# Vacuum gripper for drink cans, hung on an air balancer

**Who and why**
- A system integrator builds packing stations around a jib crane with an air balancer.
- One operator moves full cans from a pallet layer into a display box. By hand this is slow and hard on the back.
- We need a hand-guided vacuum gripper that moves one box load per lift. Volume: 10 a year.

**The load**
- 16 cans of 500 ml, 8 kg. Can 66 mm across, 168 mm high, rim 54 mm.
- On the pallet: square pattern, 67 mm pitch. The box takes six rows of 3, 2, 3, 2, 3 and 3.
- In the box, alternate rows sit sideways of each other and the six rows are at least 35 mm shorter overall. The change happens while the cans hang.
- Accept 4 mm of misplacement and 5 mm of height difference between cans.

**Handling**
- Guiding force up to 200 N at the handle, in any direction.
- Handle angle adjustable over 60° without tools.
- Controls pressed with up to 50 N.
- Whatever locates the tool on the cans takes 100 N at the operator's end and 50 N on the long side.
- Load turns 90° either way.

**Safety**
- No lifting without sufficient vacuum; no release while the load hangs.
- After loss of air, hold the load for 5 minutes and let the operator lower it.
- One missing can must not stop the lift.

**Limits**
- Tool and load: 40 kg.
- Rope pin to lowest point: 900 mm. Plan: 850 x 350 mm in every position, hoses excluded.

**Site**
- Dry air at 6 to 7 bar; no electricity at the tool.
- Indoor packing hall with occasional spilled drink.
- Rope ends in a thimble eye, 7 mm bore.
- Balancer hoses: 12 mm supply, 10 mm hoist, 8 mm load signal, 4 mm safety line.

## Design

## What the pattern asks

Six rows have five gaps, so 35 mm of shortening means 7 mm a gap: from 67 to 60 mm. Cans that stay 67 mm apart then need a sideways offset of √(67² − 60²) = 30 mm. I choose 32 mm, which closes each gap to 58.9 mm and the whole pattern by 40.7 mm.

Each can weighs 5 N, so lifting is easy. The hard loads come from the operator: 200 N at the grip, and knocks on the guides.

## Letting the cans set their own spacing

Row 3 is welded under the beam, below the rope. The other five hang on size 15 profile rail, with one short flanged carriage each. A single round shaft would let a row swing about it, and a pair would have to be set parallel.

A cylinder and scissor linkage could close the rows, but its motion would have to be timed with the sideways shift. Instead each row carries a 67 mm disc, and two extension springs pull the outer rows toward row 3. When rows 2, 4 and 6 move sideways, the discs slide past each other and the springs close the gaps. The timing lies in the geometry. Anodised aluminium discs run against acetal ones.

## Moving three rows sideways

Each shifting row hangs from its own bracket on a cross rail with two carriages. Two 20 mm bore ISO 21287 cylinders of 16 mm stroke work in series. One 32 mm cylinder would need fewer pieces. Two stages with separate valves leave a middle position available for another box, although the selector now drives both together.

Opening the pattern is the heavier stroke. I estimate the springs at 27 to 48 N. A middle row spreads two gaps: at most 2 x 48 N x 32/58.9 = 52 N, and perhaps 95 N with friction. The piston gives 314 mm² x 0.6 MPa = 188 N.

The cylinder axes lie 39 mm apart. At a 7 bar stall that makes 220 N x 39 mm = 8.6 N·m, which would load the rods sideways. A 12 mm shaft in a long ball bush takes it (rated 10.9 N·m), and floating joints keep side load off the rods.

## Gripping a lid

A 42 mm bellows cup at −60 kPa pulls 1385 mm² x 0.06 MPa = 83 N. An acetal holder round it centres the rim. Its mouth narrows from 64 to 54.5 mm, so it catches a rim 5 mm off. The lip meets the lid 6.4 mm before the rim seats, which takes up uneven cans.

Each row is a 30 mm square steel tube that also serves as the vacuum manifold, which saves a hose to every cup. Its 4 mm wall takes the G1/8 cup stems. A port low in the far end lets spilled drink be flushed out. There are 18 holders, but rows 2 and 4 each have one shut by a blind stem.

A 1 mm orifice in each stem limits the leak at a missing can to about 0.785 mm² x 200 m/s = 9 l/min. The ejector is rated at 300 l/min.

## Frame and guides

The beam is 30 x 30 x 4 mm tube. A vertical 200 N at the grip's end, 509 mm from the rope with the handle fully up, makes 102 N·m and about 36 MPa, where S235 yields at 235 MPa. The mast above needs only a 2 mm wall; it carries the valve cabinet on one side and the ejector on the other, so the weight stays near the rope.

Guides of 3 mm stainless sheet reach 75 mm down the cans. With 50 N at its foot, a side guide sees 4.7 N·m at its lower screw, on a 34.5 mm net width: 91 MPa, against a yield of about 210 MPa for 304. The operator's end has one folded guide on two 4 mm straps.

## Locking the handle

A force of 200 N at the grip's middle is 117 mm from the pivot and makes 23 N·m; at the very end, 35 N·m. Friction washers hold about 6 N·m, enough to stop rattle and sudden drop. An indexing plunger takes the working load. Its 5 mm pin enters one of four holes on a 21 mm radius, 22.5° apart.

At 35 N·m the pin carries 1670 N. Bending is 1670 N x 2.75 mm / 12.3 mm³ = 373 MPa. A pin hardened through to 45 HRC yields at over 1000 MPa; the supplier must confirm that hardness.

Two thumb levers open spring-closed poppets for up and down. A tapered plunger meters the air, so speed follows the thumb.

The button box clamps to the handle post. A 50 N press acts 53 mm outside the post's face: 2.7 N·m, or less than 100 N on a clamp screw; an M4 of class 8.8 bears about 5 kN.

## Interlocks in air

Pilot valves replace electrical control. While the grip is on, a vacuum-sensing valve set to −60 kPa enables lifting; with the grip off, the empty tool can rise. A load-sensing valve on the 8 mm hose blocks release while cans hang. The 4 mm line pilots the balancer's check valve, so a parted hoist hose holds the height.

If supply fails, the ejector's non-return valve and the closed blow-off valve trap the vacuum. The hoist line stays charged, so the down lever still works.

## Making ten a year

No shape here justifies a mould or die. Most structural plates are laser cut from S235, welded to sawn tube and painted. Welding distorts, so carriage and cross-rail seats are milled afterwards, with shoulders that square each moving row. Rows are leak-tested before coating.

Covers and guides are laser cut from 304, which needs no paint, and bent where needed. Holders, stems and plungers are turned. The valve block is milled from aluminium bar. Rails, cylinders, cups, ejector, filter, valves, fittings and swivel are bought.

## Hoses, building and service

Vacuum runs in 8 mm tube to each row, and cylinder air in 4 mm tube. Loops and slack between rows 4 and 6 take up their 16 mm of closing.

Rails and carriages go under the beam first, then rows, brackets and cylinders, then springs. Mast, cabinet, ejector and filter follow, then handle and button box. The filter unscrews downward in place; spacers hold the button box 15 mm off its arm to let its fittings swing past. Cups pull off by hand, and the cabinet cover slides off forward.

## Check against the brief

- **8 kg, 16 cans:** met; 83 N a cup against 5 N.
- **Misplacement and height:** holder and cup allow 5 and 6.4 mm; how the guides ride over misplaced cans is to be tested.
- **Shorter pattern:** 40.7 mm by geometry; whether the springs close the rows fully against the drag of loaded carriages is to be tested.
- **Guiding force:** the beam holds fore and aft, up and down, also at the grip's end, and so does the lock once its pin's hardness is confirmed. Sideways it is missed at the fork: if its arms bend singly, their roots see 200 N x 234 mm / (2 x 83 mm³) = 282 MPa, above the steel's yield of 235 MPa. The arms must be thicker or joined by a web, and their roots and welds worked out for every direction, as the pin loads only one arm. The grip's M10 stud is too close to call. The 27 N·m at the grip's end bends the stud if the grip's shoulder lifts off the valve block. The shoulder bears on a ring of 22 by 10 mm, which stays shut up to an offset of (22² + 10²) / (8 x 22) = 3.3 mm. So the stud must pull with at least 27 N·m / 3.3 mm = 8.2 kN. The core is tightened to 25 N·m by a 10 mm hexagon socket in its lower end, before the foam goes on. At a friction of 0.2 that gives 25 N·m / (0.24 + 13.2 x 0.2) mm = 8.7 kN, just 6% more than needed and before the joint settles. The pull has to be measured, and the torque or the shoulder's width raised if it falls short. At 0.12 it gives 13.7 kN. The 7.8 mm neck then sees 287 MPa of pull and 127 MPa of twist, 362 MPa together. Aluminium 6061 would yield at about 275 MPa, so the core is turned from 7075, which bears about 480 MPa.
- **Handle range:** met; 3 x 22.5° = 67.5° against 60°.
- **Controls and guides:** the box's clamp and the side guides hold by the sums above; panel and levers are to be tested. The folded guide's straps are estimated at 48 MPa, and the tilting moment on its row's carriage, 100 N x 170 mm = 17 N·m, is to be checked with the supplier.
- **Turning 90°:** the swivel is free; hose drag is to be tested.
- **Interlocks:** provided; to be tested on the balancer.
- **Five-minute hold:** to be tested. With 0.8 l trapped and 0.05 l/min of leakage, vacuum falls 6.3 kPa a minute, leaving −28 kPa. With a can missing this is missed: the orifice empties the vacuum in about 3 s. Each cup stem must get a touch valve that only a can's lid opens; its leakage and its travel on uneven cans have to be worked out.
- **One missing can:** to be tested against the ejector's flow at −60 kPa.
- **40 kg:** met by estimate. I budgeted 25 kg for the tool; the pieces add up to about 27.4 kg, so 35.4 kg loaded.
- **Size:** met; 789 mm high, 882 mm with cans, about 750 mm long with the handle fully up, and 300 mm wide over the whole shift.
- **Site:** air only, with the given hose and rope connections: met. How long the steel rails last with spilled drink is to be tested.

The two-stage shift costs mass and pieces. There is no emergency stop; the levers and push buttons return by spring. The selector latches, so fingers caught between rows meet the cylinders' full push; a palm valve on the button box must vent both stage valves' supply and leave the vacuum on.

These three changes, touch valves, palm valve and stronger fork, aren't in the model that follows, and each holds up its release:

1. With the touch valves in, leave out one can, cut the air and time the hold.
2. Find the palm valve room and time how soon the cylinders go slack.
3. Work out the stronger fork, then load the grip's end with 200 N in every direction.

design.py (build123d, millimetres) builds the pieces and their assembly, and ends with product, the parts list, where each made piece names the folder of its shop programs. Part 1 of 4:

FILE: design.py
"""Hand-guided vacuum can gripper, all pneumatic, for the rope of an air balancer.

Six rows of three holders hang on a rail under the beam; the third row is welded on. Two springs draw
the rows together and a cam disc of can pitch on each row holds them apart. When the cylinders move
rows 2, 4 and 6 half a can sideways, the discs slip past each other and the rows close into nested
packing. X runs along the beam away from the operator, Y along the rows; the rope is the Z axis.
"""
from math import acos, asin, atan2, cos, degrees, hypot, radians, sin, sqrt, tan

from build123d import *


# ---------------------------------------------------------------- standard sizes
G18, G14, G38, G12, G1 = 9.728, 13.157, 16.662, 20.955, 33.249  # ISO 228 pipe threads
PITCH_OF = {3: 0.5, 4: 0.7, 5: 0.8, 6: 1, 8: 0.75, 10: 1.5, 16: 1.5, 22: 1.5, 38: 1.5, G18: 0.907, G14: 1.337, G38: 1.337, G12: 1.814, G1: 2.309}
TAP_DRILL = {3: 2.5, 4: 3.3, 5: 4.2, 6: 5, 8: 7.2, 10: 8.5, 16: 14.5, G18: 8.8, G14: 11.8}
CLEAR = {3: 3.4, 4: 4.5, 5: 5.5, 6: 6.6}
CAP_HEAD = {3: (5.5, 2.5), 4: (7, 3), 5: (8.5, 4), 6: (10, 5)}  # ISO 4762: head, key
BUTTON_HEAD = {3: (5.7, 2), 4: (7.6, 2.5), 5: (9.5, 3)}  # ISO 7380: head, key
HEX_HEAD = {5: (8, 3.5)}  # ISO 4017: across flats, height
THIN_NUT = {3: (5.5, 1.5), 4: (7, 2), 5: (8, 2.5)}  # ISO 4035: across flats, height
WASHER = {4: (4.3, 9, 0.8), 6: (6.4, 12, 1.6)}  # ISO 7089: bore, outside, thickness
LOCK_NUT = {4: (7, 3.2, 5), 5: (8, 4.7, 6.2), 6: (10, 5.2, 7)}  # ISO 10511: across flats, thread, height
LOCK_WASHER = {3: (3.2, 5.5, 0.45), 5: (5.3, 9, 0.6)}  # serrated on both faces, and smaller than a button head: bore, outside, thickness
CLINCH_HOLE = 4.2  # for a self-clinching M3 nut
PUSH_IN = {4: (9, 16, 18), 6: (11, 13, 20), 8: (13.5, 18, 26), 10: (17, 20, 34)}  # by tube: barrel, elbow height, reach
STUD = {5: (4, 8, 2.5), G18: (5.5, 13, 6), G14: (6.5, 17, 8)}  # of push-in fittings, by thread: length, hexagon, passage
COUPLING_STUD = {G18: 7, G14: 9}  # of quick couplings
PLUG = {G18: (5.5, 14, 2.5, 5), G14: (6.5, 17, 2.5, 6)}  # collar plugs with a seal ring: thread length, collar, its height, key
THROTTLE = {4: (17, 26), 6: (14, 32)}  # by tube: outlet height, top
SOCKET, Y_SOCKET = 0.55, 0.35  # a socket's depth, as a share of its fitting's reach or length
STRAIGHT_SHORT = 3  # a straight fitting stands this much less than an elbow reaches

# ---------------------------------------------------------------- pattern
CAN_PITCH = 67
ROW_X = {n: (n - 3) * CAN_PITCH for n in range(1, 7)}
SHIFT_ROWS, HUNG_ROWS = (2, 4, 6), (1, 5)
CUP_Y = (-CAN_PITCH, 0, CAN_PITCH)
SPARE = ((2, CUP_Y[0]), (4, CUP_Y[0]))  # row, y: the box takes 16 cans of 500 ml, so these two of the 18 holders are shut and have no cup
STROKE = 16  # of each of the two cylinders in series; nested cans stay 1 mm apart, or 0.5 if both overrun by 1
CLOSING = CAN_PITCH - sqrt(CAN_PITCH**2 - (2 * STROKE) ** 2)  # each gap, 67 to 58.9

# ---------------------------------------------------------------- frame and mast
TUBE, TUBE_R = 30, 4
WALL, LIGHT_WALL = 4, 2  # of the tubes that are tapped, and of the mast and short posts
HALF = TUBE / 2
THIN, PLATE, THICK, HEAVY = 3, 5, 8, 10  # steel plate
VENT, VENT_UP = 3, 15  # lets the hot air out of a closed tube in welding
BEAM_LOW = 183
BEAM_TOP = BEAM_LOW + TUBE
BEAM_END = 222
POST_X, POST_TOP = -255, 315
END_PLATE_W, STOP_DROP = 36, 16
TAB_X, TAB_Y = -166, (-10, 18)
ROW_STOP, ROW_STOP_GAP = (13, -9), 0.2  # behind the rail, under the beam: the screw that row 1 opens against
FLANGE, FLANGE_T, FLANGE_BOLTS = 60, HEAVY, 45
MAST_LOW, MAST_TOP = BEAM_TOP + FLANGE_T + THICK, 614
EYE_W, EYE_H, EYE_D, EYE_UP = 34, 40, 19, 22.5
EYE_Z = MAST_TOP + THIN + EYE_UP

# ---------------------------------------------------------------- size 15 profile rail guides
# The flanged carriage of ISO 12090-1: 24 high with its rail, 47 wide, bolts 38 apart.
RAIL_W, RAIL_H, RAIL_HOLES, RAIL_SEAT = 15, 12.5, 60, 7.2
GUIDE_H, BLOCK_L, BLOCK_W, BLOCK_FLANGE, BLOCK_FLANGE_T, BLOCK_BOLTS = 24, 40, 34, 47, 6, 38
RAILS = {"left": (-90.5, 143, 3), "right": (121, 200, 4), "cross": (6, 140, 3)}  # middle, length, screws
HANG_TOP = BEAM_LOW - GUIDE_H
HANG_LOW = HANG_TOP - PLATE
HANG_W, HANG_HALF = 45, 27
# Seats for the carriages and the cross rail are milled after welding; their shoulders square each row to the beam
SHOULDER, SEAT_PLAY, SEAT_ROOM = 1, 0.06, 0.5
CARRIAGE_SEAT = (-BLOCK_FLANGE / 2 - SEAT_ROOM, BLOCK_FLANGE / 2)  # the far shoulder is the datum, the near one stands clear
BASE_T, BASE_LEFT = THICK, -HANG_W / 2 - THIN
HANG_HOLES = (2.5, 19, 5)  # in the hanger plate's near edge: across, from its middle, deep
CROSS_Y = (-41, 5)
BED_T, BED_L, BED_STOCK = 6, 144, THICK

# ---------------------------------------------------------------- rows
ROW_TOP = HANG_LOW - GUIDE_H - BED_T
ROW_Z, ROW_LOW = ROW_TOP - HALF, ROW_TOP - TUBE
ROW_HALF = 1.5 * CAN_PITCH
ROW_ENDS = (-ROW_HALF + HEAVY, 102)
ROW_FAR = ROW_ENDS[1] + THICK
PORT_Y = -76  # its sealing face lies 8 from the cap's weld
DRAIN_DROP = 6  # the port in the far end lies at the row's floor, to flush and drain it
CAM_ARM, CAM_HOLE = 28, 10
HOLDER_D, HOLDER_T, HOLDER_H, HOLDER_BOSS, HOLDER_EDGE = 65, 14.5, 21, 28, 0.5
RIM_D, RIM_MOUTH, RIM_SEAT = 54.5, 64, 7  # takes the 54 mm rim of a 202 can end from 5 mm off
RECESS_D, RECESS_H, NECK_D, NECK_H = 48, 11, 22, 17  # room for the bellows, and for its neck to pass the barb
CUP_LIP = -4  # the lip meets a lid, 4.6 under its rim, 6.4 before the rim seats: that takes up uneven cans, rows and tilt
HOLDER_Z = ROW_LOW - PLATE - HOLDER_H
STEM_L, STEM_THREAD, STEM_EDGE = HOLDER_H - NECK_H + PLATE + WALL, 8, 0.8  # ends flush with the row's floor
STEM_HEAD, STEM_HEAD_H, BLIND_HEAD_H = 17, 2, 6
NIPPLE_D, NIPPLE_L, BARB_TIP, BARB_D, BARB_L, BARB_LEAD = 11, 4.5, 10, 13, 3, 2  # the cup pushes on and pulls off by hand
STEM_TIP = -STEM_HEAD_H - NIPPLE_L - BARB_L
STEM_KEY, STEM_KEY_DEPTH, STEM_BORE_DEPTH, ORIFICE = 5, 4, 19, 1  # limits the leak of a cup that misses its can
GUIDE_W, GUIDE_L, GUIDE_T, GUIDE_SCREWS = 40, 125, 3, 10
GUIDE_TAP = (6.2, 7.5)  # thread, drill: the drill's point leaves 1.2 of the 10 mm cap, so the row stays airtight
CORNER_X, CORNER_TIP = -CAN_PITCH / 2 - GUIDE_T, 15
STRAP_T, STRAP_Y, STRAP_TOP, STRAP_LOW = 4, 42, 131, 101
STRAP_W, STRAP_SCREWS, STRAP_SCREW_Z = 48, 28, 110  # 100 N on the guide's foot: 48 MPa and 1.5 mm
STRAP_SPOTS = [s * STRAP_Y + k * STRAP_SCREWS / 2 for s in (-1, 1) for k in (-1, 1)]
BAR_X, BAR_HALF, WEB_Y = 27, 72, 40

# ---------------------------------------------------------------- springs of the pitch
SPRING_Y, SPRING_D, SPRING_WIRE = 34.5, 9, 1.2  # 27 to 48 N: three times the drag of seals and tilt
LUG_W, LUG_HOLE, LUG_ON_PLATE, LUG_ON_POST = 10, 3, 16, 9
LUG_Z, LUG_LOW_Z = HANG_TOP - THIN / 2, 152
SHORT_HOOKS = (Vector(ROW_X[1] + LUG_ON_PLATE, SPRING_Y, LUG_Z), Vector(-LUG_ON_POST, SPRING_Y, LUG_Z))
LONG_HOOKS = (Vector(LUG_ON_POST, SPRING_Y, LUG_LOW_Z), Vector(ROW_X[6] - LUG_ON_PLATE, SPRING_Y, LUG_Z))

# ---------------------------------------------------------------- shift units: ISO 21287 cylinders, bore 20
TALL_Y, TALL_LOW, TALL_TOP, TALL_TIP, TALL_TAPER = -61, HANG_LOW + 1, 295, 32, 34
GUSSET_L, GUSSET_H = 38, 37
UPPER_Z, LOWER_Z = 277, 238
CYL, CYL_BORE, CYL_ROD, CYL_BOLTS, CYL_PORT = 36, 20, 10, 22, 7.5
CYL_L = 37 + STROKE
CYL_HEAD, PISTON_L, ROD_FREE, NOSE_T, NOSE_CIRCLE, NOSE_PILOT = 12, 10, 6, 8, 17, 8
CYL_NEAR = TALL_Y + NOSE_T + ROD_FREE + STROKE
CYL_FAR = CYL_NEAR + CYL_L
CYL_GUIDES = 13.5
# The two cylinders push 39 apart: 3.7 N m in opening, 8.6 at a stall. The link plate's own shaft and ball bush (10.9 N m) take that,
# and a floating joint on each cylinder's axis keeps side load and weld error off the rods
FLOAT_D, FLOAT_L, FLOAT_STUD, FLOAT_DEPTH = 16, 25, 7, 10
REAR_T, LINK_T = THICK, 6
LINK_Y = CYL_FAR + REAR_T + FLOAT_L
SHAFT_D, SHAFT_L, SHAFT_STUD = 12, 100, 14
BUSH_D, BUSH_L, BUSH_FLANGE, BUSH_FLANGE_T, BUSH_PILOT, BUSH_BOLTS = 21, 57, 32, 6, 6, 22.6  # long flanged linear ball bush, size 12
BUSH_SEAT = BUSH_D + 0.1
UPRIGHT_HEAD, UPRIGHT_WAIST = 36, 24  # it is the row's far cap too; nested, it stays 25 from the link plate and 30 from lugs and springs

# ---------------------------------------------------------------- handle
CLAMP_W, CLAMP_H, CLAMP_Z, CLAMP_BOLTS = 44, 60, 250, (35, 49)
PIVOT_X, PIVOT_Z = -334.5, 271
ARM_W, ARM_SLOPE, ARM_DROP, HANDLE_TILT = 20, 40, 19.5, 7.5
SECTOR_R, SECTOR_T, RING_R, RING_STEP = 27, 6, 21, 22.5
# An indexing plunger in the far fork arm locks the tilt: its pin springs into one of the ring's plain holes
INDEX_THREAD, INDEX_PIN, INDEX_STROKE, INDEX_LEAD, INDEX_HOLE = 8, 5, 5, 0.5, 5.3  # mini indexing plunger M8 x 0.75
INDEX_HEX, INDEX_NECK, INDEX_KNOB = (10, 5), (9, 11), (18, 18)  # across, top above the arm
INDEX_SETTINGS, STOP_HOLES = 4, 3  # plain holes amid the ring, and M5 holes at each of its ends
RING_ANGLES = [-ARM_SLOPE - HANDLE_TILT + k * RING_STEP for k in range(-STOP_HOLES, INDEX_SETTINGS + STOP_HOLES)]
STOP_ANGLES = (RING_ANGLES[1], RING_ANGLES[-2])
LOCK_SPOT = (RING_R * cos(radians(ARM_SLOPE)), -RING_R * sin(radians(ARM_SLOPE)))  # from the pivot
PIVOT_HOLE = 6.1  # in fork and sleeve, close on the M6 bolt, so that the ring stays under the pin
# The pivot bolt squeezes the sector between two friction washers, which keep the handle from rattling, and from dropping while the pin is out
FRICTION_BORE, FRICTION_T, DISC_SPRING = 10.1, 1, (6.4, 14, 1.5)  # the conical washer is DIN 6796
FORK_GAP = SECTOR_T + 2 * FRICTION_T
SLEEVE_D, SLEEVE_PLAY, SLEEVE_BORE, SLEEVE_EDGE, SLEEVE_L = 10, 0.06, PIVOT_HOLE, 0.3, FORK_GAP - 0.4  # too short to take the clamp
STOP_CLEAR = degrees(asin((ARM_W + CAP_HEAD[5][0]) / 2 / RING_R))
HANDLE_RANGE = [round(HANDLE_TILT + ARM_SLOPE + angle + side * STOP_CLEAR, 1) for angle, side in zip(STOP_ANGLES, (1, -1))]  # a little past the end settings
VALVE_X, VALVE_L, VALVE_H, VALVE_W, VALVE_BOLTS = -38, 50, 50, 40, (36, 26)
NOSE_L, NOSE_H, NOSE_SLOT, NOSE_RELIEF = 21, 16, 33, 4
LEVER_AT, LEVER_W, LEVER_PIN, LEVER_HOLE, LEVER_RANGE = (-65.5, 16), 16, 4, 4.1, 8.4
LEVER_LASH, LEVER_SLACK = 0.4, 3.2  # at the tail, and in degrees: 1.1 at the plunger, so the lever can't hold a poppet open
PIN_HEAD, PIN_SEAT, PIN_THREAD_L = (7, 1.5), (7.5, 1.7), 3.5  # the lever pin's head and its recess: across, high
NOSE_SEAM = 0.4
BORE_Y, BORE_Z, BORE_D, SEAT_X, GALLERY_X, HOIST_WAY = -4, 9.5, 5, -30, -38, 3
SUPPLY_PORT, EXHAUST_PORT = (-23, 12), (-26, -12)
SIDE_HOLES, SIDE_HOLE_D, SIDE_HOLE_DEPTH = ((-46, 16), (-46, -20)), 3.3, 8
PLUG_SEAT, POPPET_LIFT = (17.5, 3), 3  # the plug's collar seals on this recess, which so sets the lift
PLUG_END = PLUG_SEAT[1] + PLUG[G14][0]
PLUNGER_X = LEVER_AT[0] - 1.5
PLUNGER_D, PLUNGER_HEAD, PLUNGER_NECK, PLUNGER_TAIL, PLUNGER_TIP = 4.96, 8.76, 3, 6, 1.5
PLUNGER_SEAT = SEAT_X - PLUNGER_X
PLUNGER_L = -PLUG_END - POPPET_LIFT - PLUNGER_X
PLUNGER_LAND, PLUNGER_BACK = 24, PLUNGER_SEAT + 5
CONE = (PLUNGER_SEAT - 7, PLUNGER_SEAT - 0.7, 4.7)  # from, to, across: meters the air
SEAL_SEAT = (7.4, 2)  # across, deep: O-ring 5 x 1.5 round the stem, squeezed 19%
SEAL_PLATE, SEAL_PLATE_HOLE, SEAL_SCREWS = (23, 31, 1.5), 5.5, 15
SEAT_RING, SEAT_DEPTH = (4.5, 1.5), 1.2  # O-ring, squeezed 20% when the shroud lands on the seat
SHROUD_D, SHROUD_L, SHROUD_BORE = 10.4, 4, 8.8
SHROUD_LIP = (7, 0.2, 0.7)  # bore, land, end of its slope: a dovetail whose mouth is 1.15 wide
RETURN_D, RETURN_WIRE, RETURN_L = 9, 1, PLUNGER_L + POPPET_LIFT - PLUNGER_BACK  # 22 N shut, against 13 N from 7 bar under the ring
GRIP_X, GRIP_L, CORE_D, CORE_L = -34, 135, 22, 128
CORE_THREAD, CORE_STUD, CORE_EDGE, CORE_RELIEF = 10, 13, 1, (7.8, 2.5)  # the relief's root and width
CORE_KEY, CORE_KEY_DEPTH, CORE_KEY_DRILL = 10, 8, (10.2, 12)  # the hexagon socket, and its drill: across, deep
VALVE_TAPS = {"plug": (PLUG_END + 2.5, -SEAT_X), "flange": (13, 16), "grip": (CORE_STUD + 2.3, CORE_STUD + 4.6), "hoist": (7, 10),  # thread, drill
              "port": (6, VALVE_H / 2 - BORE_Y), "gallery": (6, VALVE_W / 2 + BORE_Z), "seal plate": (5.5, 7)}

# ---------------------------------------------------------------- button box
TOP_CLAMP, TOP_CLAMP_Z, TOP_CLAMP_BOLTS = (46, 36), 300, (35, 22)
BOX_CORNER, BOX_TILT, BOX_L, BOX_D, BOX_W = (-199, 329), 45, 106, 61, 50
BOX_CHAMFER, BOX_TAB, BOX_TAB_SCREW, BOX_GAP = (10, 17), 18, 12, 0.5
BOX_SPACER = (12, 15)  # across, long: the filter's tee and elbow swing past the box when the bowl is unscrewed
BOX_ARM_Y = HALF + THICK + PLATE
BOX_Y = BOX_ARM_Y + BOX_SPACER[1]
BOX_SCREWS = ((80, 12), (94, 26))  # along the panel, behind it
BOX_ARM = (-268, -240, 234, 312)
BUTTONS, BUTTON_HOLE = (22, 53, 84), 22.5
BOX_OUTLET, GROMMET_HOLE, GROMMET_BORE = 45, 20, 15
PANEL_VALVE, PANEL_PORTS = (28, 28, 20), {"P": (-6, -8), "on": (6, -8), "A": (0, 8)}

# ---------------------------------------------------------------- cabinet
SKIN, GAUGE_T, BACK_T = 1.5, 2, 3  # stainless sheet, bent at one thickness
CAB_BACK, CAB_FRONT, CAB_HALF, CAB_LOW, CAB_TOP = 24, 108, 60, 331, 598
CAB_FLANGE, CAB_SCREW_X, CAB_SCREW_Z = 42, 34, (354, 469)
CAB_BOLT_Z, SPACER_D, SPACER_EDGE, SPACER_HEAD = (471.5, 582.5), 16, 0.4, 8.5
SPACER_HOLE, SPACER_SHANK, SPACER_L = 10, 9.8, CAB_BACK + HALF - LIGHT_WALL
LID_T, LID_FRONT, LID_SCREW_Y = 12, 110, 42
LID_TOP = CAB_TOP + LID_T
PAD_X, PAD_HALF, PAD_T = (46, 105), 50, 6  # under the lid: 18 of thread for two studs of 9 and 6.5 at most
PAD_LOW = CAB_TOP - PAD_T
COUPLINGS = {"supply": (57, -30, G14), "hoist": (94, 30, G18), "signal": (91, -40, G18)}
LOAD_HOLE, GLAND_THREAD, GAUGE_PASS = (92, 4), 16, 8  # ways for the load hose and the gauge tube
LID_TAPS = {5: (12, 14), 3: (9.5, 11.5)}  # thread, drill
SIDE_BULKHEAD, FRONT_BULKHEAD, BULKHEAD_THREAD, BULKHEAD_HOLE = (84, 434), (-20, 484), 16, 16.5
PILOT_X, PILOT_Z, PILOT_DEPTH, PILOT_CHAMFER = (22, 98), (556, 609), 35, 18
PILOT_FOOT = SKIN - CAB_HALF
PILOT_FACE = PILOT_FOOT - PILOT_DEPTH - SKIN
PILOT_WAY, PILOT_TAB = 7.5, 14  # the stand-offs screw into back and lid, and the cover slides off past them
PILOT_SCREWS = [(x, z) for x in (CAB_SCREW_X, CAB_SCREW_X + 30) for z in (563, 603)]
LAMP_Y, LAMP_Z, PILOT_OUTLET, PILOT_GROMMET = -77, 583, (88, -70), (7, 4)
GAUGE_X, GAUGE_Y, GAUGE_Z, GAUGE_D = 30, 42, 639, 40
GAUGE_STUD = (14, 14)  # above its axis, long
GAUGE_BRACKET_W, GAUGE_FOOT, GAUGE_HOOD, GAUGE_SCREWS, GAUGE_TUBE_X = 34, 47, (10, 664), (41, 22), 55
VALVE_SIZE, VALVE_MID, VALVE_SCREWS, BOSS_H = (80, 22), 6, 64, 7
PATTERN_PORTS = {"P": (-22, 5, 4), "pilot": (0, 5, 4), "A": (-16, -5, 4), "B": (-5, -5, 4), "A2": (11, -5, 4), "B2": (22, -5, 4)}
VALVES = {  # height, width, ports (along, across, tube)
    "Vacuum sensing valve": (565, 20, {"P": (-20, 0, 4), "A": (-7, 0, 4), "A2": (6, 0, 4), "vacuum": (20, 0, 6)}),
    "Load sensing valve": (542, 20, {"A": (-18, 0, 4), "pilot": (0, 0, 8), "P": (18, 0, 4)}),
    "Ejector valve": (519, 20, {"A": (-19, 0, 8), "P": (-3, 0, 8), "pilot": (14, 0, 4)}),
    "Lift enable valve": (496, 20, {"A": (-20, 0, 6), "P": (9, 0, 6), "pilot": (-6, 0, 4), "pilot2": (22, 0, 4)}),
    "Supply manifold": (450, 27, {"in": (-20, 5.5, 8), "ejector": (-5, 5.5, 8), "lift": (9, 5.5, 6), "blow": (21, 5.5, 6),
                                  **{f"s{k}": (9.5 * k - 24, -8, 4) for k in range(1, 6)}}),
    "Grip memory valve": (424, 20, {"reset": (-22, 0, 4), "B": (-11, 0, 4), "A": (0, 0, 4), "set": (11, 0, 4), "P": (22, 0, 4)}),
    "Blow-off valve": (401, 20, {"pilot": (-20, 0, 4), "pilot2": (-8, 0, 4), "P": (7, 0, 6), "A": (21, 0, 6)}),
    "Upper stage valve": (378, 20, {**PATTERN_PORTS, "pilot2": (20, 5, 4)}),
    "Lower stage valve": (355, 20, PATTERN_PORTS),
}
CHECK_D, CHECK_L = 13, 37  # the in-line non-return valve

# ---------------------------------------------------------------- vacuum unit
EJECTOR_X, EJECTOR_Z, EJECTOR_D, EJECTOR_L = -65, 388, 60, 148
SUCTION_Z, SUCTION_OUT, DRIVE_PORT = 455, 54, 11
BAND_Z, BAND_W, BAND_T = (395, 516), 12, 0.7
BAR, NUT_BAR, BAR_L, BAR_BOLTS = 10, 8, 46, 35
SADDLE_H, SADDLE_HALF, SADDLE_SLOT = 26, 24, (31.2, 2, 13)
SADDLE_WEB = -HALF - BAR - EJECTOR_X
FILTER_X, FILTER_LOW, FILTER_TOP, FILTER_NECK, TEE_Z, TEE_FACE, TEE_BRANCH = -146, 355, 422, 14, 325, 18, (33, 25)
FILTER_RIM, FILTER_THREAD, FILTER_THREAD_L, FILTER_BORE = 13, 38, 7, 35
FILTER_RING, FILTER_RING_AT, ELEMENT_BORE = (35, 1.5), 4.5, 20
DIST, DIST_LOW, DIST_THREAD = (20, 25, 95), 364, 7
DIST_GALLERY, DIST_SCREW_Y, DIST_SCREW_Z = 12, 20.5, (32, 63)  # from its near face and its foot
DIST_PORTS = ((17, G14), (48.5, G18), (78, G18))

# ---------------------------------------------------------------- hanging gear
LINK_WIRE, LINK_R, LINK_L, LINK_GATE, LINK_GATE_TOP = 6, 11, 52, 14, 24
LINK_NUT, LINK_OPENS = (5, 29), 18  # foot, length; how far it screws back
LINK_Z = EYE_Z + EYE_D / 2 + 6.9
SHACKLE_WIRE, SHACKLE_R, SHACKLE_L = 5, 9.5, 18
SHACKLE_Z = LINK_Z + LINK_L + LINK_R - LINK_WIRE / 2 - SHACKLE_WIRE / 2 + SHACKLE_R
SHACKLE_PIN_L, SWIVEL_PIN_L, PIN_THREAD = 28, 22, 10  # each screws through its ear into a lock nut
SPINDLE_EYE, THIMBLE_EYE = 6.5, 7  # the 5 mm pins hang loose in them
SWIVEL_Z, SWIVEL_D, SWIVEL_H, SWIVEL_PIN, SWIVEL_TURN = SHACKLE_Z + SHACKLE_L + 10, 30, 30, 38, 50

X, Y, Z = Vector(1, 0, 0), Vector(0, 1, 0), Vector(0, 0, 1)
UP = (Align.CENTER, Align.CENTER, Align.MIN)


# ================================================================ sketches and features
def at(origin, z=Z, x=None):
    """A place whose Z axis, and X axis if given, point those ways."""
    return Plane(origin, x_dir=x, z_dir=z).location


def heading(angle):
    """The way at that angle above +X, in the plane of the frame."""
    return Vector(cos(radians(angle)), 0, sin(radians(angle)))


def grid(across, along):
    return [(i * across / 2, j * along / 2) for i in (-1, 1) for j in (-1, 1)]


def outline(corners, plane=Plane.XY):
    """A polygon; a third number rounds that corner."""
    with BuildSketch(plane) as sketch:
        Polygon(*[c[:2] for c in corners], align=None)
        for corner in corners:
            if len(corner) > 2:
                fillet(sketch.vertices().sort_by_distance((*corner[:2], 0))[0], corner[2])
    return sketch.sketch


def half_section(corners):
    """(radius, z) corners, to be revolved about Z."""
    return outline(corners, Plane.XZ)


def bent_section(path, t, plane=Plane.XY):
    """Sheet of thickness t, bent at an inner radius of t, lying left of the path."""
    points = [Vector(*p) for p in path]
    lefts = [Z.cross(b - a).normalized() for a, b in zip(points, points[1:])]
    near, far = [path[0]], [tuple(points[0] + lefts[0] * t)[:2]]
    for point, a, b in zip(points[1:], lefts, lefts[1:]):
        turns_left = a.cross(b).Z > 0
        near.append((*tuple(point)[:2], 2 * t if turns_left else t))
        far.append((*tuple(point + (a + b) * (t / (1 + a.dot(b))))[:2], t if turns_left else 2 * t))
    return outline([*near, path[-1], tuple(points[-1] + lefts[-1] * t)[:2], *far[::-1]], plane)


def tube_section(plane=Plane.XY, wall=WALL):
    with BuildSketch(plane) as sketch:
        RectangleRounded(TUBE, TUBE, TUBE_R)
        if wall < TUBE_R:
            RectangleRounded(TUBE - 2 * wall, TUBE - 2 * wall, TUBE_R - wall, mode=Mode.SUBTRACT)
        else:
            Rectangle(TUBE - 2 * wall, TUBE - 2 * wall, mode=Mode.SUBTRACT)
    return sketch.sketch


def hexagon(across_flats, plane=Plane.XY):
    with BuildSketch(plane) as sketch:
        RegularPolygon(across_flats / 2, 6, major_radius=False)
    return sketch.sketch


def boss(d, start, way, length, mode=Mode.ADD):
    with Locations(at(start, way)):
        Cylinder(d / 2, length, align=UP, mode=mode)


def bore(d, start, way, depth):
    boss(d, start, way, depth, Mode.SUBTRACT)


def tapped(d, start, way, thread, depth):
    """A blind thread, with its tap drill running on below it."""
    bore(d, start, way, thread)
    bore(TAP_DRILL[d], start, way, depth)


def holes(d, spots):
    """Round holes in the sketch that is being drawn."""
    with Locations(*spots):
        Circle(d / 2, mode=Mode.SUBTRACT)


def rounded_plate(w, h, r, t, d=None, spots=()):
    with BuildPart() as plate:
        with BuildSketch():
            RectangleRounded(w, h, r)
            if spots:
                holes(d, spots)
        extrude(amount=t)
    return plate.part


def ring(hole, outside, high):
    with BuildPart() as part:
        Cylinder(outside / 2, high, align=UP)
        bore(hole, (0, 0, 0), Z, high)
    return part.part


def rail_holes(rail):
    middle, _, count = RAILS[rail]
    return [middle + (k - (count - 1) / 2) * RAIL_HOLES for k in range(count)]


# ================================================================ frame and mast
def make_beam():
    with BuildPart() as beam:
        extrude(tube_section(Plane.YZ.offset(POST_X - HALF)), amount=BEAM_END - POST_X + HALF)
        split(bisect_by=Plane((POST_X, 0, 0), z_dir=(1, 0, -1)))
        for x in rail_holes("left") + rail_holes("right"):
            bore(4, (x, 0, -HALF), Z, WALL)
        bore(VENT, (0, 0, -HALF), Z, WALL)
    return beam.part


def make_handle_post():
    with BuildPart() as post:
        extrude(tube_section(Plane.XY.offset(-HALF)), amount=POST_TOP - BEAM_LOW)
        split(bisect_by=Plane((0, 0, 0), z_dir=(-1, 0, 1)))
    return post.part


def make_fixed_post():
    with BuildPart() as post:
        extrude(tube_section(wall=LIGHT_WALL), amount=BEAM_LOW - ROW_TOP)
        bore(VENT, (0, HALF, VENT_UP), -Y, LIGHT_WALL)
    return post.part


def make_tube_cap():
    return rounded_plate(TUBE, TUBE, TUBE_R, THIN)


def make_beam_end():
    return rounded_plate(END_PLATE_W, TUBE + STOP_DROP, 3, PLATE)


def make_rail_stop():
    near, far = TAB_Y
    with BuildPart() as tab:
        with BuildSketch():
            add(outline([(near, 0), (near, -STOP_DROP, 3), (far, -STOP_DROP, 3), (far, 0)]))
            holes(4, [ROW_STOP])
        extrude(amount=THIN)
    return tab.part


def make_beam_flange():
    return rounded_plate(FLANGE, FLANGE, 5, FLANGE_T, 6, grid(FLANGE_BOLTS, FLANGE_BOLTS))


def make_mast_foot():
    return rounded_plate(FLANGE, FLANGE, 5, THICK, CLEAR[6], grid(FLANGE_BOLTS, FLANGE_BOLTS))


def make_mast():
    with BuildPart() as mast:
        extrude(tube_section(wall=LIGHT_WALL), amount=MAST_TOP - MAST_LOW)
        for z in CAB_BOLT_Z:
            bore(CLEAR[5], (-HALF, 0, z - MAST_LOW), X, LIGHT_WALL)
            bore(SPACER_HOLE, (HALF, 0, z - MAST_LOW), -X, LIGHT_WALL)
    return mast.part


def make_mast_eye():
    side = [(HALF, 0), (EYE_W / 2, 8, 10), (EYE_W / 2, EYE_H, 10)]
    with BuildPart() as eye:
        with BuildSketch():
            add(outline(side + [(-c[0], *c[1:]) for c in side[::-1]]))
            holes(EYE_D, [(0, EYE_UP)])
        extrude(amount=THICK)
    return eye.part


def spring_lug(reach):
    with BuildPart() as lug:
        with BuildSketch():
            with Locations((0, -reach / 2)):
                Rectangle(LUG_W, reach)
            Circle(LUG_W / 2)
            holes(LUG_HOLE, [(0, 0)])
        extrude(amount=THIN)
    return lug.part


def make_post_lug():
    return spring_lug(SPRING_Y - HALF)


def make_plate_lug():
    return spring_lug(SPRING_Y - HANG_HALF)


def coil(d, wire, length):
    with BuildPart() as spring:
        revolve(half_section([(d / 2 - wire, 0), (d / 2, 0), (d / 2, length), (d / 2 - wire, length)]))
    return spring.part


def hooked_length(hooks):
    return round((hooks[1] - hooks[0]).length - LUG_W - SPRING_WIRE, 1)


def make_short_spring():
    return coil(SPRING_D, SPRING_WIRE, hooked_length(SHORT_HOOKS))


def make_long_spring():
    return coil(SPRING_D, SPRING_WIRE, hooked_length(LONG_HOOKS))


# ================================================================ rows
def make_row_tube():
    """The row is its own vacuum manifold: G1/8 for three cup stems below and a port on top."""
    with BuildPart() as tube:
        extrude(tube_section(Plane.XZ.offset(-ROW_ENDS[1])), amount=ROW_ENDS[1] - ROW_ENDS[0])
        for y in CUP_Y:
            bore(G18, (0, y, -HALF), Z, WALL)
        bore(G18, (0, PORT_Y, HALF), -Z, WALL)
    return tube.part


GUIDE_SPOTS = [(k * GUIDE_SCREWS, k * GUIDE_SCREWS) for k in (-1, 1)]


def make_row_cap():
    with BuildPart() as cap:
        with BuildSketch():
            RectangleRounded(TUBE, TUBE, TUBE_R)
        extrude(amount=HEAVY)
        for spot in GUIDE_SPOTS:
            tapped(5, (*spot, HEAVY), -Z, *GUIDE_TAP)
    return cap.part


def make_far_cap():
    """Closes a row that doesn't shift"""
    return rounded_plate(TUBE, TUBE, TUBE_R, THICK, G18, [(0, -DRAIN_DROP)])


def carriage_seat():
    """Sinks the seat for a pitch carriage's flange in the plate that is being built."""
    near, far = CARRIAGE_SEAT
    with Locations((0, (near + far) / 2, PLATE)):
        Box(2 * HANG_W, far - near, THICK, align=UP, mode=Mode.SUBTRACT)
    for side in (-1, 1):
        bore(4, (0, side * BLOCK_BOLTS / 2, 0), Z, PLATE)


def make_hanger_plate():
    d, x, depth = HANG_HOLES
    with BuildPart() as plate:
        with BuildSketch():
            RectangleRounded(HANG_W, 2 * HANG_HALF, 1)
        extrude(amount=PLATE + SHOULDER)
        carriage_seat()
        for side in (-1, 1):
            bore(d, (side * x, -HANG_HALF, PLATE / 2), Y, depth)
    return plate.part


def make_hanger_post():
    with BuildPart() as post:
        extrude(tube_section(wall=LIGHT_WALL), amount=HANG_LOW - ROW_TOP)
        bore(VENT, (0, HALF, VENT_UP), -Y, LIGHT_WALL)
    return post.part


def make_cam():
    """Its disc is one can pitch across and bears on the discs of the next rows."""
    with BuildPart() as cam:
        with BuildSketch() as sketch:
            Circle(CAN_PITCH / 2)
            SlotCenterToCenter(2 * CAN_PITCH, CAM_ARM, rotation=90)
            fillet([v for v in sketch.vertices() if 1 < abs(v.Y) < CAN_PITCH / 2], 6)
            holes(CAM_HOLE, [(0, y) for y in CUP_Y])
        extrude(amount=PLATE)
    return cam.part


def make_cup_holder():
    """Centres the can's rim; the bellows draws the can up against its shoulder."""
    r, edge = HOLDER_D / 2, HOLDER_EDGE
    with BuildPart() as holder:
        revolve(half_section([
            (RIM_MOUTH / 2, 0), (r, 0), (r, HOLDER_T - edge), (r - edge, HOLDER_T), (HOLDER_BOSS / 2, HOLDER_T),
            (HOLDER_BOSS / 2, HOLDER_H), (CAM_HOLE / 2, HOLDER_H), (CAM_HOLE / 2, NECK_H), (NECK_D / 2, NECK_H), (NECK_D / 2, RECESS_H),
            (RECESS_D / 2, RECESS_H), (RECESS_D / 2, RIM_SEAT), (RIM_D / 2, RIM_SEAT)]))
    return holder.part


STEM_SHANK = [(STEM_HEAD / 2, 0), (G18 / 2, 0), (G18 / 2, STEM_L - STEM_EDGE), (G18 / 2 - STEM_EDGE, STEM_L)]


def make_cup_stem():
    """Its head clamps holder and cam to the row; the cup sits on the nipple below."""
    barb, floor = STEM_TIP + BARB_L, STEM_TIP + STEM_BORE_DEPTH
    with BuildPart() as stem:
        revolve(half_section([
            (STEM_KEY / 2, STEM_TIP), (BARB_TIP / 2, STEM_TIP), (BARB_D / 2, STEM_TIP + BARB_LEAD), (BARB_D / 2, barb), (NIPPLE_D / 2, barb),
            (NIPPLE_D / 2, -STEM_HEAD_H), (STEM_HEAD / 2, -STEM_HEAD_H), *STEM_SHANK, (ORIFICE / 2, STEM_L),
            (ORIFICE / 2, floor + 0.3 * (STEM_KEY - ORIFICE)), (STEM_KEY / 2, floor)]))
        extrude(hexagon(STEM_KEY, Plane.XY.offset(STEM_TIP)), amount=STEM_KEY_DEPTH, mode=Mode.SUBTRACT)
    return stem.part


def make_blind_stem():
    """Holds a spare holder and shuts its hole in the row"""
    with BuildPart() as stem:
        revolve(half_section([(0, 0.3 * STEM_KEY), (STEM_KEY / 2, 0), (STEM_KEY / 2, -BLIND_HEAD_H), (STEM_HEAD / 2, -BLIND_HEAD_H), *STEM_SHANK, (0, STEM_L)]))
        extrude(hexagon(STEM_KEY, Plane.XY.offset(-BLIND_HEAD_H)), amount=STEM_KEY_DEPTH, mode=Mode.SUBTRACT)
    return stem.part


def make_bellows_cup():
    """Neck, one fold and a 42 mm lip, at their heights in the holder"""
    neck, top = NIPPLE_D / 2 - 0.2, NECK_H - STEM_HEAD_H  # stretched 4% over the nipple
    foot = top - NIPPLE_L
    with BuildPart() as cup:
        revolve(half_section([
            (neck, top), (neck, foot), (7.4, foot), (8.2, 9.4), (18.6, 6), (12.6, 2.2), (12.6, 1.4), (20.4, CUP_LIP), (21, CUP_LIP + 0.6),
            (14.6, 1.8), (20.5, 5.5), (20.5, 6.8), (8.5, 10.8), (8.5, top)]))
    return cup.part


def make_guide_plate():
    return rounded_plate(GUIDE_W, GUIDE_L, 4, GUIDE_T, CLEAR[5], [(x, y + ROW_Z - GUIDE_L / 2) for x, y in GUIDE_SPOTS])


def make_corner_guide():
    """Runs across the handle end and folds round the first can."""
    near = -ROW_HALF - GUIDE_T
    with BuildPart() as guide:
        extrude(bent_section([(CORNER_X, ROW_HALF), (CORNER_X, near), (CORNER_TIP, near)], GUIDE_T), amount=GUIDE_L)
        fillet(guide.faces().sort_by(Axis.X)[-1].edges().filter_by(Axis.Y), 8)
        fillet(guide.faces().sort_by(Axis.Y)[-1].edges().filter_by(Axis.X), 8)
        for y in STRAP_SPOTS:
            bore(CLEAR[5], (CORNER_X, y, STRAP_SCREW_Z), X, GUIDE_T)
    return guide.part


def make_guide_strap():
    left, right = CORNER_X + GUIDE_T, BAR_X + PLATE + STRAP_T
    path = [(right, STRAP_LOW), (right, STRAP_TOP), (left, STRAP_TOP), (left, STRAP_LOW)]
    with BuildPart() as strap:
        extrude(bent_section(path, STRAP_T, Plane.XZ), amount=STRAP_W / 2, both=True)
        for side in (-1, 1):
            bore(CLEAR[5], (left, side * STRAP_SCREWS / 2, STRAP_SCREW_Z), X, right - left)
    return strap.part


def make_strap_bar():
    return rounded_plate(2 * BAR_HALF, TUBE - 2, 2, PLATE, 5, [(y, STRAP_SCREW_Z - ROW_Z) for y in STRAP_SPOTS])


def make_bar_web():
    """Carries the strap bar off the first row"""
    with BuildPart() as web:
        Box(BAR_X - HALF, TUBE - 2 * TUBE_R, PLATE, align=UP)
    return web.part


# ================================================================ shift units
CROSS_SCREWS = [(s * BLOCK_BOLTS / 2, y) for y in CROSS_Y for s in (-1, 1)]
NOSE_SPOTS = [(NOSE_CIRCLE / 2 * cos(radians(a)), NOSE_CIRCLE / 2 * sin(radians(a))) for a in (45, 225, 135, 315)]
CYL_SPOTS = [(k * CYL_BOLTS / 2, k * CYL_BOLTS / 2) for k in (-1, 1)]
BUSH_SPOTS = grid(BUSH_BOLTS, BUSH_BOLTS)
ROD_OUT = ROD_FREE + STROKE


def make_bracket_base():
    """The pitch carriage sits on top; the cross carriages hang below, against the shoulder under the gusset."""
    w = HANG_W / 2
    with BuildPart() as base:
        with BuildSketch(Plane.XY.offset(-SHOULDER)):
            add(outline([(BASE_LEFT, TALL_Y), (w, TALL_Y), (w, HANG_HALF, 1), (BASE_LEFT, HANG_HALF, 1)]))
            holes(4, CROSS_SCREWS)
        extrude(amount=BASE_T)
        with Locations((-BLOCK_FLANGE / 2, 0, 0)):
            Box(2 * HANG_W, -3 * TALL_Y, SHOULDER, align=(Align.MIN, Align.CENTER, Align.MAX), mode=Mode.SUBTRACT)
        carriage_seat()
    return base.part


def make_end_plate():
    """The tall tapered plate that takes the upper cylinder's nose."""
    h, axis = TALL_TOP - TALL_LOW, UPPER_Z - TALL_LOW
    side = [(HANG_W / 2, 0, 2), (HANG_W / 2, h - TALL_TAPER, 30), (TALL_TIP / 2, h, 1.5)]
    with BuildPart() as plate:
        with BuildSketch():
            add(outline(side + [(-c[0], *c[1:]) for c in side[::-1]]))
            holes(NOSE_PILOT, [(0, axis)])
            holes(CLEAR[4], [(x, axis + y) for x, y in NOSE_SPOTS])
        extrude(amount=PLATE)
    return plate.part


def make_gusset():
    with BuildPart() as gusset:
        extrude(outline([(0, 0, 1), (GUSSET_L, 0, 1), (GUSSET_L, 8, 2), (8, GUSSET_H, 2), (0, GUSSET_H, 1)]), amount=THIN)
    return gusset.part


def make_rail_bed():
    middle = RAILS["cross"][0]
    with BuildPart() as bed:
        with BuildSketch():
            with Locations((0, middle)):
                RectangleRounded(TUBE, BED_L, 1)
            holes(4, [(0, y) for y in rail_holes("cross")])
        extrude(amount=BED_STOCK)
        with Locations((0, middle, BED_T)):
            Box(RAIL_W + SEAT_PLAY, BED_L, BED_STOCK, align=UP, mode=Mode.SUBTRACT)
    return bed.part


def make_upright():
    """Closes the row's far end; the lower cylinder pulls the row by it, and it carries the ball bush"""
    rod, bush, head = LOWER_Z - ROW_Z, UPPER_Z - ROW_Z, UPRIGHT_HEAD / 2
    side = [(HALF, -HALF, TUBE_R), (HALF, TUBE, 30), (UPRIGHT_WAIST / 2, rod + 10, 8), (head, bush - head, 5), (head, bush + head, 4)]
    with BuildPart() as upright:
        with BuildSketch():
            add(outline(side + [(-c[0], *c[1:]) for c in side[::-1]]))
            holes(G18, [(0, -DRAIN_DROP)])
            holes(CLEAR[6], [(0, rod)])
            holes(BUSH_SEAT, [(0, bush)])
            holes(4, [(x, bush + y) for x, y in BUSH_SPOTS])
        extrude(amount=THICK)
    return upright.part


def make_link_plate():
    """Carries the lower cylinder, whose rod passes through it, and the guide shaft"""
    apart, w = UPPER_Z - LOWER_Z, CYL / 2 + 1
    side = [(w, -w, 5), (w, w, 10), (FLOAT_D / 2 + 3, apart + FLOAT_D / 2 + 3, 8)]
    with BuildPart() as link:
        with BuildSketch():
            add(outline(side + [(-c[0], *c[1:]) for c in side[::-1]]))
            holes(CYL_ROD + 3, [(0, 0)])
            holes(CLEAR[5], CYL_SPOTS)
            holes(CLEAR[6], [(0, apart)])
        extrude(amount=LINK_T)
    return link.part


def make_rear_flange():
    """Gives the upper cylinder's back a thread on its axis"""
    with BuildPart() as flange:
        with BuildSketch():
            RectangleRounded(CYL + 2, CYL + 2, 5)
            holes(CLEAR[5], CYL_SPOTS)
            holes(6, [(0, 0)])
        extrude(amount=REAR_T)
    return flange.part


def make_floating_joint():
    """Stud, lock nut, case and tapped end."""
    with BuildPart() as joint:
        boss(6, (0, 0, -FLOAT_STUD), Z, FLOAT_STUD + FLOAT_L / 2)
        extrude(hexagon(10), amount=3.2)
        revolve(half_section([(0, 5), (FLOAT_D / 2, 5, 1), (FLOAT_D / 2, 17, 1), (0, 17)]))
        extrude(hexagon(13, Plane.XY.offset(17)), amount=FLOAT_L - 17)
        bore(6, (0, 0, FLOAT_L), -Z, FLOAT_DEPTH)
    return joint.part


def make_guide_shaft():
    """Its M6 stud goes through the link plate into the floating joint"""
    r = SHAFT_D / 2 - 0.02
    with BuildPart() as shaft:
        revolve(half_section([(0, -SHAFT_STUD), (2.3, -SHAFT_STUD), (3, 0.7 - SHAFT_STUD), (3, 0), (r, 0), (r, SHAFT_L - 1), (r - 1, SHAFT_L), (0, SHAFT_L)]))
        extrude(hexagon(5, Plane.XY.offset(SHAFT_L)), amount=-4, mode=Mode.SUBTRACT)
    return shaft.part


def make_ball_bush():
    """The pilot lies below z = 0, the square flange on it"""
    with BuildPart() as bush:
        with BuildSketch():
            RectangleRounded(BUSH_FLANGE, BUSH_FLANGE, 4)
            holes(CLEAR[4], BUSH_SPOTS)
        extrude(amount=BUSH_FLANGE_T)
        revolve(half_section([(0, -BUSH_PILOT), (BUSH_D / 2, -BUSH_PILOT, 0.5), (BUSH_D / 2, BUSH_L - BUSH_PILOT, 0.5), (0, BUSH_L - BUSH_PILOT)]))
        bore(SHAFT_D, (0, 0, -BUSH_PILOT), Z, BUSH_L)
    return bush.part


def rail_section(play=0.0):
    w, waist = RAIL_W / 2 + play, RAIL_W / 2 - 1.8 + play
    side = [(w, 0), (w, 4), (waist, 5.5), (waist, 7), (w, 8.8), (w, RAIL_H - 1 + play), (w - 1, RAIL_H + play)]
    return outline(side + [(-y, z) for y, z in side[::-1]], Plane.YZ)


def make_rail(which):
    middle, length, _ = RAILS[which]
    with BuildPart() as rail:
        extrude(rail_section(), amount=length / 2, both=True)
        for x in rail_holes(which):
            bore(CLEAR[4], (x - middle, 0, 0), Z, RAIL_H)
            bore(7.5, (x - middle, 0, RAIL_SEAT), Z, RAIL_H)
    return rail.part

def make_carriage():
    skirt, flange = 4.5, GUIDE_H - BLOCK_FLANGE_T
    with BuildPart() as block:
        with Locations((0, 0, skirt)):
            Box(BLOCK_L, BLOCK_W, GUIDE_H - skirt - 0.5, align=UP)
        with Locations((0, 0, flange)):
            Box(24, BLOCK_FLANGE, BLOCK_FLANGE_T, align=UP)
        boss(5, (BLOCK_L / 2, 0, flange + 1), X, 5)  # grease nipple
        for end, side in grid(2, 2):
            with Locations((end * (BLOCK_L / 2 - 2), side * BLOCK_W / 2, 0)):  # the wiper's seam
                Box(0.6, 1.2, GUIDE_H, align=UP, mode=Mode.SUBTRACT)
            bore(4, (end * BLOCK_L / 2, side * 12, flange + 2), X * -end, 1)  # and its sunk screws
        extrude(rail_section(0.04), amount=BLOCK_L / 2, both=True, mode=Mode.SUBTRACT)
        for side in (-1, 1):
            bore(CLEAR[4], (0, side * BLOCK_BOLTS / 2, 0), Z, GUIDE_H)
            bore(8, (0, side * BLOCK_BOLTS / 2, 0), Z, flange)
    return block.part


def make_cylinder_body(guided):
    """The rod leaves along +Z from the face at z = 0; the M5 ports look along +Y."""
    with BuildPart() as body:
        with BuildSketch():
            RectangleRounded(CYL, CYL, 5)
            with Locations(*grid(CYL, 11)):  # sensor slots
                Rectangle(4, 3, mode=Mode.SUBTRACT)
        extrude(amount=-CYL_L)
        bore(CYL_BORE, (0, 0, -CYL_HEAD), -Z, PISTON_L + STROKE)
        bore(CYL_ROD + 0.06, (0, 0, 0), -Z, CYL_HEAD)
        for end, way in ((0, -Z), (-CYL_L, Z)):
            for x, y in grid(CYL_BOLTS, CYL_BOLTS):
                bore(5, (x, y, end), way, 11)
            port = Vector(0, CYL / 2, end) + way * CYL_PORT
            bore(5, port, -Y, 5)
            bore(2, port, -Y, 11)
            bore(2, port - Y * 10, way, 10)
        if guided:
            for side in (-1, 1):
                bore(4.06, (side * CYL_GUIDES, 0, 0), -Z, 45)
    return body.part


def piston_and_rod(out):
    boss(CYL_BORE - 0.06, (0, 0, -CYL_HEAD), -Z, PISTON_L)
    boss(CYL_ROD, (0, 0, -CYL_HEAD), Z, CYL_HEAD + out)


def make_guided_rod():
    out = ROD_OUT
    with BuildPart() as rod:
        with BuildSketch(Plane.XY.offset(out)):
            RectangleRounded(CYL - 2, CYL - 2, 4)
            holes(4, NOSE_SPOTS)
        extrude(amount=NOSE_T)
        piston_and_rod(out)
        for side in (-1, 1):
            boss(4, (side * CYL_GUIDES, 0, out), -Z, out + 26)
        boss(NOSE_PILOT - 0.6, (0, 0, out + NOSE_T), Z, 4)
        extrude(hexagon(3, Plane.XY.offset(out + NOSE_T + 1.5)), amount=3, mode=Mode.SUBTRACT)
    return rod.part


def make_plain_rod():
    with BuildPart() as rod:
        piston_and_rod(ROD_OUT)
        bore(6, (0, 0, ROD_OUT), -Z, 12)
    return rod.part


# ================================================================ handle
def make_fork_plate():
    return rounded_plate(CLAMP_W, CLAMP_H, 3, PLATE, CLEAR[4], grid(*CLAMP_BOLTS))


def make_clamp_plate():
    return rounded_plate(CLAMP_W, CLAMP_H, 3, PLATE, 4, grid(*CLAMP_BOLTS))


def make_fork_arm():
    """A dog-leg from the pivot down to the clamp. Both arms are tapped, so the indexing plunger fits on either side."""
    w, slope = ARM_W / 2, radians(ARM_SLOPE)
    knee, skew, root = ARM_DROP / tan(slope), w * tan(slope / 2), POST_X - HALF - PLATE - PIVOT_X
    with BuildPart() as arm:
        with BuildSketch():
            add(outline([(-w * sin(slope), -w * cos(slope)), (knee - skew, -ARM_DROP - w, 22), (root, -ARM_DROP - w),
                         (root, -ARM_DROP + w), (knee + skew, -ARM_DROP + w, 8), (w * sin(slope), w * cos(slope))]))
            Circle(w)
            holes(PIVOT_HOLE, [(0, 0)])
            holes(INDEX_THREAD, [LOCK_SPOT])
        extrude(amount=PLATE)
    return arm.part


def make_sector():
    """The ring's plain holes take the index pin; two screws in its M5 holes set how far the handle swings with the pin out."""
    root, notch, step = VALVE_X + PLATE, -10, 5
    with BuildPart() as sector:
        with BuildSketch() as sketch:
            Circle(SECTOR_R)
            with Locations((notch - SECTOR_R, step + SECTOR_R)):
                Rectangle(2 * SECTOR_R, 2 * SECTOR_R, mode=Mode.SUBTRACT)
            Polygon((root, -VALVE_H / 2), (0, -SECTOR_R), (0, step), (root, step), align=None)
            fillet([v for v in sketch.vertices() if abs(v.X - notch) < 0.01], 3)
            holes(SLEEVE_D, [(0, 0)])
            for first, count, d in ((0, STOP_HOLES, 5), (STOP_HOLES, INDEX_SETTINGS, INDEX_HOLE), (-STOP_HOLES, STOP_HOLES, 5)):
                with PolarLocations(RING_R, count, RING_ANGLES[first], RING_STEP * count):
                    Circle(d / 2, mode=Mode.SUBTRACT)
        extrude(amount=SECTOR_T)
    return sector.part


def make_handle_flange():
    return rounded_plate(VALVE_H, VALVE_W, 2, PLATE, CLEAR[5], grid(*VALVE_BOLTS))


def make_pivot_sleeve():
    with BuildPart() as sleeve:
        Cylinder((SLEEVE_D - SLEEVE_PLAY) / 2, SLEEVE_L, align=UP)
        chamfer(sleeve.edges().filter_by(GeomType.CIRCLE), SLEEVE_EDGE)
        bore(SLEEVE_BORE, (0, 0, 0), Z, SLEEVE_L)
    return sleeve.part


def make_friction_washer():
    return ring(FRICTION_BORE, ARM_W, FRICTION_T)


def make_index_plunger():
    """The body, with the spring inside; its hexagon seats on the fork arm at z = 0"""
    with BuildPart() as body:
        extrude(hexagon(INDEX_HEX[0]), amount=INDEX_HEX[1])
        boss(INDEX_NECK[0], (0, 0, 0), Z, INDEX_NECK[1])
        boss(INDEX_THREAD, (0, 0, 0), -Z, PLATE)
        bore(INDEX_PIN + 0.04, (0, 0, -PLATE), Z, PLATE + INDEX_NECK[1])
    return body.part


def make_index_pin():
    """Pin and knob, locked; pulled, the tip is flush with the body"""
    r, tip, seat, skirt = INDEX_PIN / 2, -PLATE - INDEX_STROKE, INDEX_NECK[1], INDEX_HEX[1] + 0.5
    inside, rim, top = INDEX_NECK[0] / 2 + 0.1, INDEX_KNOB[0] / 2, INDEX_KNOB[1]
    with BuildPart() as pin:
        revolve(half_section([(0, tip), (r - INDEX_LEAD, tip), (r, tip + INDEX_LEAD), (r, seat), (inside, seat), (inside, skirt), (inside + 1.5, skirt),
                              (inside + 1.5, seat + 1, 1), (rim, seat + 3, 1), (rim, top, 2), (0, top)]))
    return pin.part


def make_valve_block():
    """Two poppets: the near one lets supply air into the hoist line, the far one lets it out."""
    top, side, nose = VALVE_H / 2, VALVE_W / 2, -VALVE_L - NOSE_L
    with BuildPart() as block:
        extrude(outline([(0, -top), (0, top), (nose, top), (nose, top - NOSE_H), (-VALVE_L, top - NOSE_H), (-VALVE_L, -top)]), amount=side, both=True)
        with Locations((-VALVE_L, 0, 0)):
            Box(NOSE_L, VALVE_H, NOSE_SLOT, align=(Align.MAX, Align.CENTER, Align.CENTER), mode=Mode.SUBTRACT)
        for s in (-1, 1):
            bore(NOSE_RELIEF, (-VALVE_L, top, s * (NOSE_SLOT - NOSE_RELIEF) / 2), -Y, NOSE_H + 1)  # cutter relief
            tapped(G14, (0, BORE_Y, s * BORE_Z), -X, *VALVE_TAPS["plug"])
            bore(PLUG_SEAT[0], (0, BORE_Y, s * BORE_Z), -X, PLUG_SEAT[1])
            bore(BORE_D, (0, BORE_Y, s * BORE_Z), -X, VALVE_L)
            bore(SEAL_SEAT[0], (-VALVE_L, BORE_Y, s * BORE_Z), X, SEAL_SEAT[1])
            tapped(3, (-VALVE_L, BORE_Y + s * SEAL_SCREWS / 2, 0), X, *VALVE_TAPS["seal plate"])
        bore(PIN_SEAT[0], (*LEVER_AT, side), -Z, PIN_SEAT[1])
        bore(LEVER_HOLE, (*LEVER_AT, side), -Z, side)
        bore(3, (*LEVER_AT, -side), Z, side)
        extrude(outline([(-VALVE_L - NOSE_SEAM, side), (-VALVE_L, side - NOSE_SEAM), (NOSE_SEAM - VALVE_L, side)], Plane.XZ.offset(-top)),
                amount=NOSE_H, mode=Mode.SUBTRACT)
        for y, z in grid(*VALVE_BOLTS):
            tapped(5, (0, y, z), -X, *VALVE_TAPS["flange"])
        tapped(5, (GALLERY_X, BORE_Y, -side), Z, *VALVE_TAPS["gallery"])
        tapped(G18, (GALLERY_X, top, 0), -Y, *VALVE_TAPS["hoist"])
        bore(HOIST_WAY, (GALLERY_X, top, 0), -Y, top - BORE_Y)
        for x, z in (SUPPLY_PORT, EXHAUST_PORT):
            tapped(5, (x, top, z), -Y, *VALVE_TAPS["port"])
        tapped(CORE_THREAD, (GRIP_X, -top, 0), Y, *VALVE_TAPS["grip"])
        for spot in SIDE_HOLES:
            bore(SIDE_HOLE_D, (*spot, side), -Z, SIDE_HOLE_DEPTH)
    return block.part


def make_lever():
    """Hangs on its pin with its flat on the plunger; the tail stands clear of the block, and only keeps it from swinging out."""
    tail, flat = -VALVE_L - LEVER_AT[0] - LEVER_LASH, PLUNGER_X - LEVER_AT[0]
    with BuildPart() as lever:
        with BuildSketch():
            add(outline([(-5, 8, 3), (-5, -6, 10), (-10, -30, 40), (-10, -52, 2), (-5, -52, 2), (-5, -40, 20), (flat, -26, 20),
                         (flat, -9, 4), (5, -4, 4), (5, 4, 4), (tail, 4, 1), (tail, 8, 1)]))
            holes(LEVER_HOLE, [(0, 0)])
        extrude(amount=LEVER_W)
    return lever.part


def make_plunger():
    """From the tip: stem, neck, metering cone, the seat ring's place, head, collar for the shroud, spring guide."""
    r, neck, cone, head, collar = PLUNGER_D / 2, PLUNGER_NECK / 2, CONE[2] / 2, PLUNGER_SEAT + SEAT_DEPTH, PLUNGER_SEAT + SHROUD_L
    with BuildPart() as plunger:
        revolve(half_section([
            (0, 0), (r, 0, PLUNGER_TIP), (r, PLUNGER_LAND), (neck, PLUNGER_LAND), (neck, CONE[0]), (cone, CONE[1]), (cone, head),
            (PLUNGER_HEAD / 2, head), (PLUNGER_HEAD / 2, collar), (SHROUD_D / 2, collar), (SHROUD_D / 2, PLUNGER_BACK),
            (PLUNGER_TAIL / 2, PLUNGER_BACK), (PLUNGER_TAIL / 2, PLUNGER_L), (0, PLUNGER_L)]))
    return plunger.part


def make_seal_shroud():
    """Keeps the seat ring on the plunger against pressure from either side, and is the poppet's hard stop"""
    lip, land, slope = SHROUD_LIP
    with BuildPart() as shroud:
        revolve(half_section([(lip / 2, 0), (SHROUD_D / 2, 0), (SHROUD_D / 2, SHROUD_L), (SHROUD_BORE / 2, SHROUD_L), (SHROUD_BORE / 2, slope), (lip / 2, land)]))
    return shroud.part


def make_seal_plate():
    """Keeps both stem seals in the block's face"""
    w, h, t = SEAL_PLATE
    with BuildPart() as plate:
        with BuildSketch():
            RectangleRounded(w, h, 3)
            holes(SEAL_PLATE_HOLE, [(0, s * BORE_Z) for s in (-1, 1)])
            holes(CLEAR[3], [(s * SEAL_SCREWS / 2, 0) for s in (-1, 1)])
        extrude(amount=t)
    return plate.part


def make_plunger_spring():
    return coil(RETURN_D, RETURN_WIRE, RETURN_L)


def make_grip_core():
    """M10 stud on top, with a relief for the thread; tightened to 25 N m by the socket below, so that the shoulder stays shut"""
    r, stud_r, edge, (root, width) = CORE_D / 2, CORE_THREAD / 2, CORE_EDGE, CORE_RELIEF
    with BuildPart() as core:
        revolve(half_section([(0, -CORE_L), (r - edge, -CORE_L), (r, edge - CORE_L), (r, 0), (root / 2, 0), (root / 2, width), (stud_r, width),
                              (stud_r, CORE_STUD - edge), (stud_r - edge, CORE_STUD), (0, CORE_STUD)]))
        bore(CORE_KEY_DRILL[0], (0, 0, -CORE_L), Z, CORE_KEY_DRILL[1])
        extrude(hexagon(CORE_KEY, Plane.XY.offset(-CORE_L)), amount=CORE_KEY_DEPTH, mode=Mode.SUBTRACT)
    return core.part


def make_foam_grip():
    r = CORE_D / 2 - 0.4  # stretched over the core
    with BuildPart() as grip:
        with BuildSketch(Plane.XZ):
            with BuildLine():
                Spline((15, 0), (16.3, -12), (16, -35), (17, -70), (16, -105), (16.3, -120), (13, 3 - GRIP_L))
                Polyline((13, 3 - GRIP_L), (4, 2 - GRIP_L), (2, -GRIP_L), (0, -GRIP_L), (0, -CORE_L), (r, -CORE_L), (r, 0), (15, 0))
            make_face()
        revolve()
    return grip.part


# ================================================================ button box
BOX = at((BOX_CORNER[0], BOX_Y, BOX_CORNER[1]), Y, -heading(BOX_TILT))  # X down the panel, Y out of it, Z across
BOX_SPOTS = [(BOX * Pos(u, -w)).position for u, w in BOX_SCREWS]
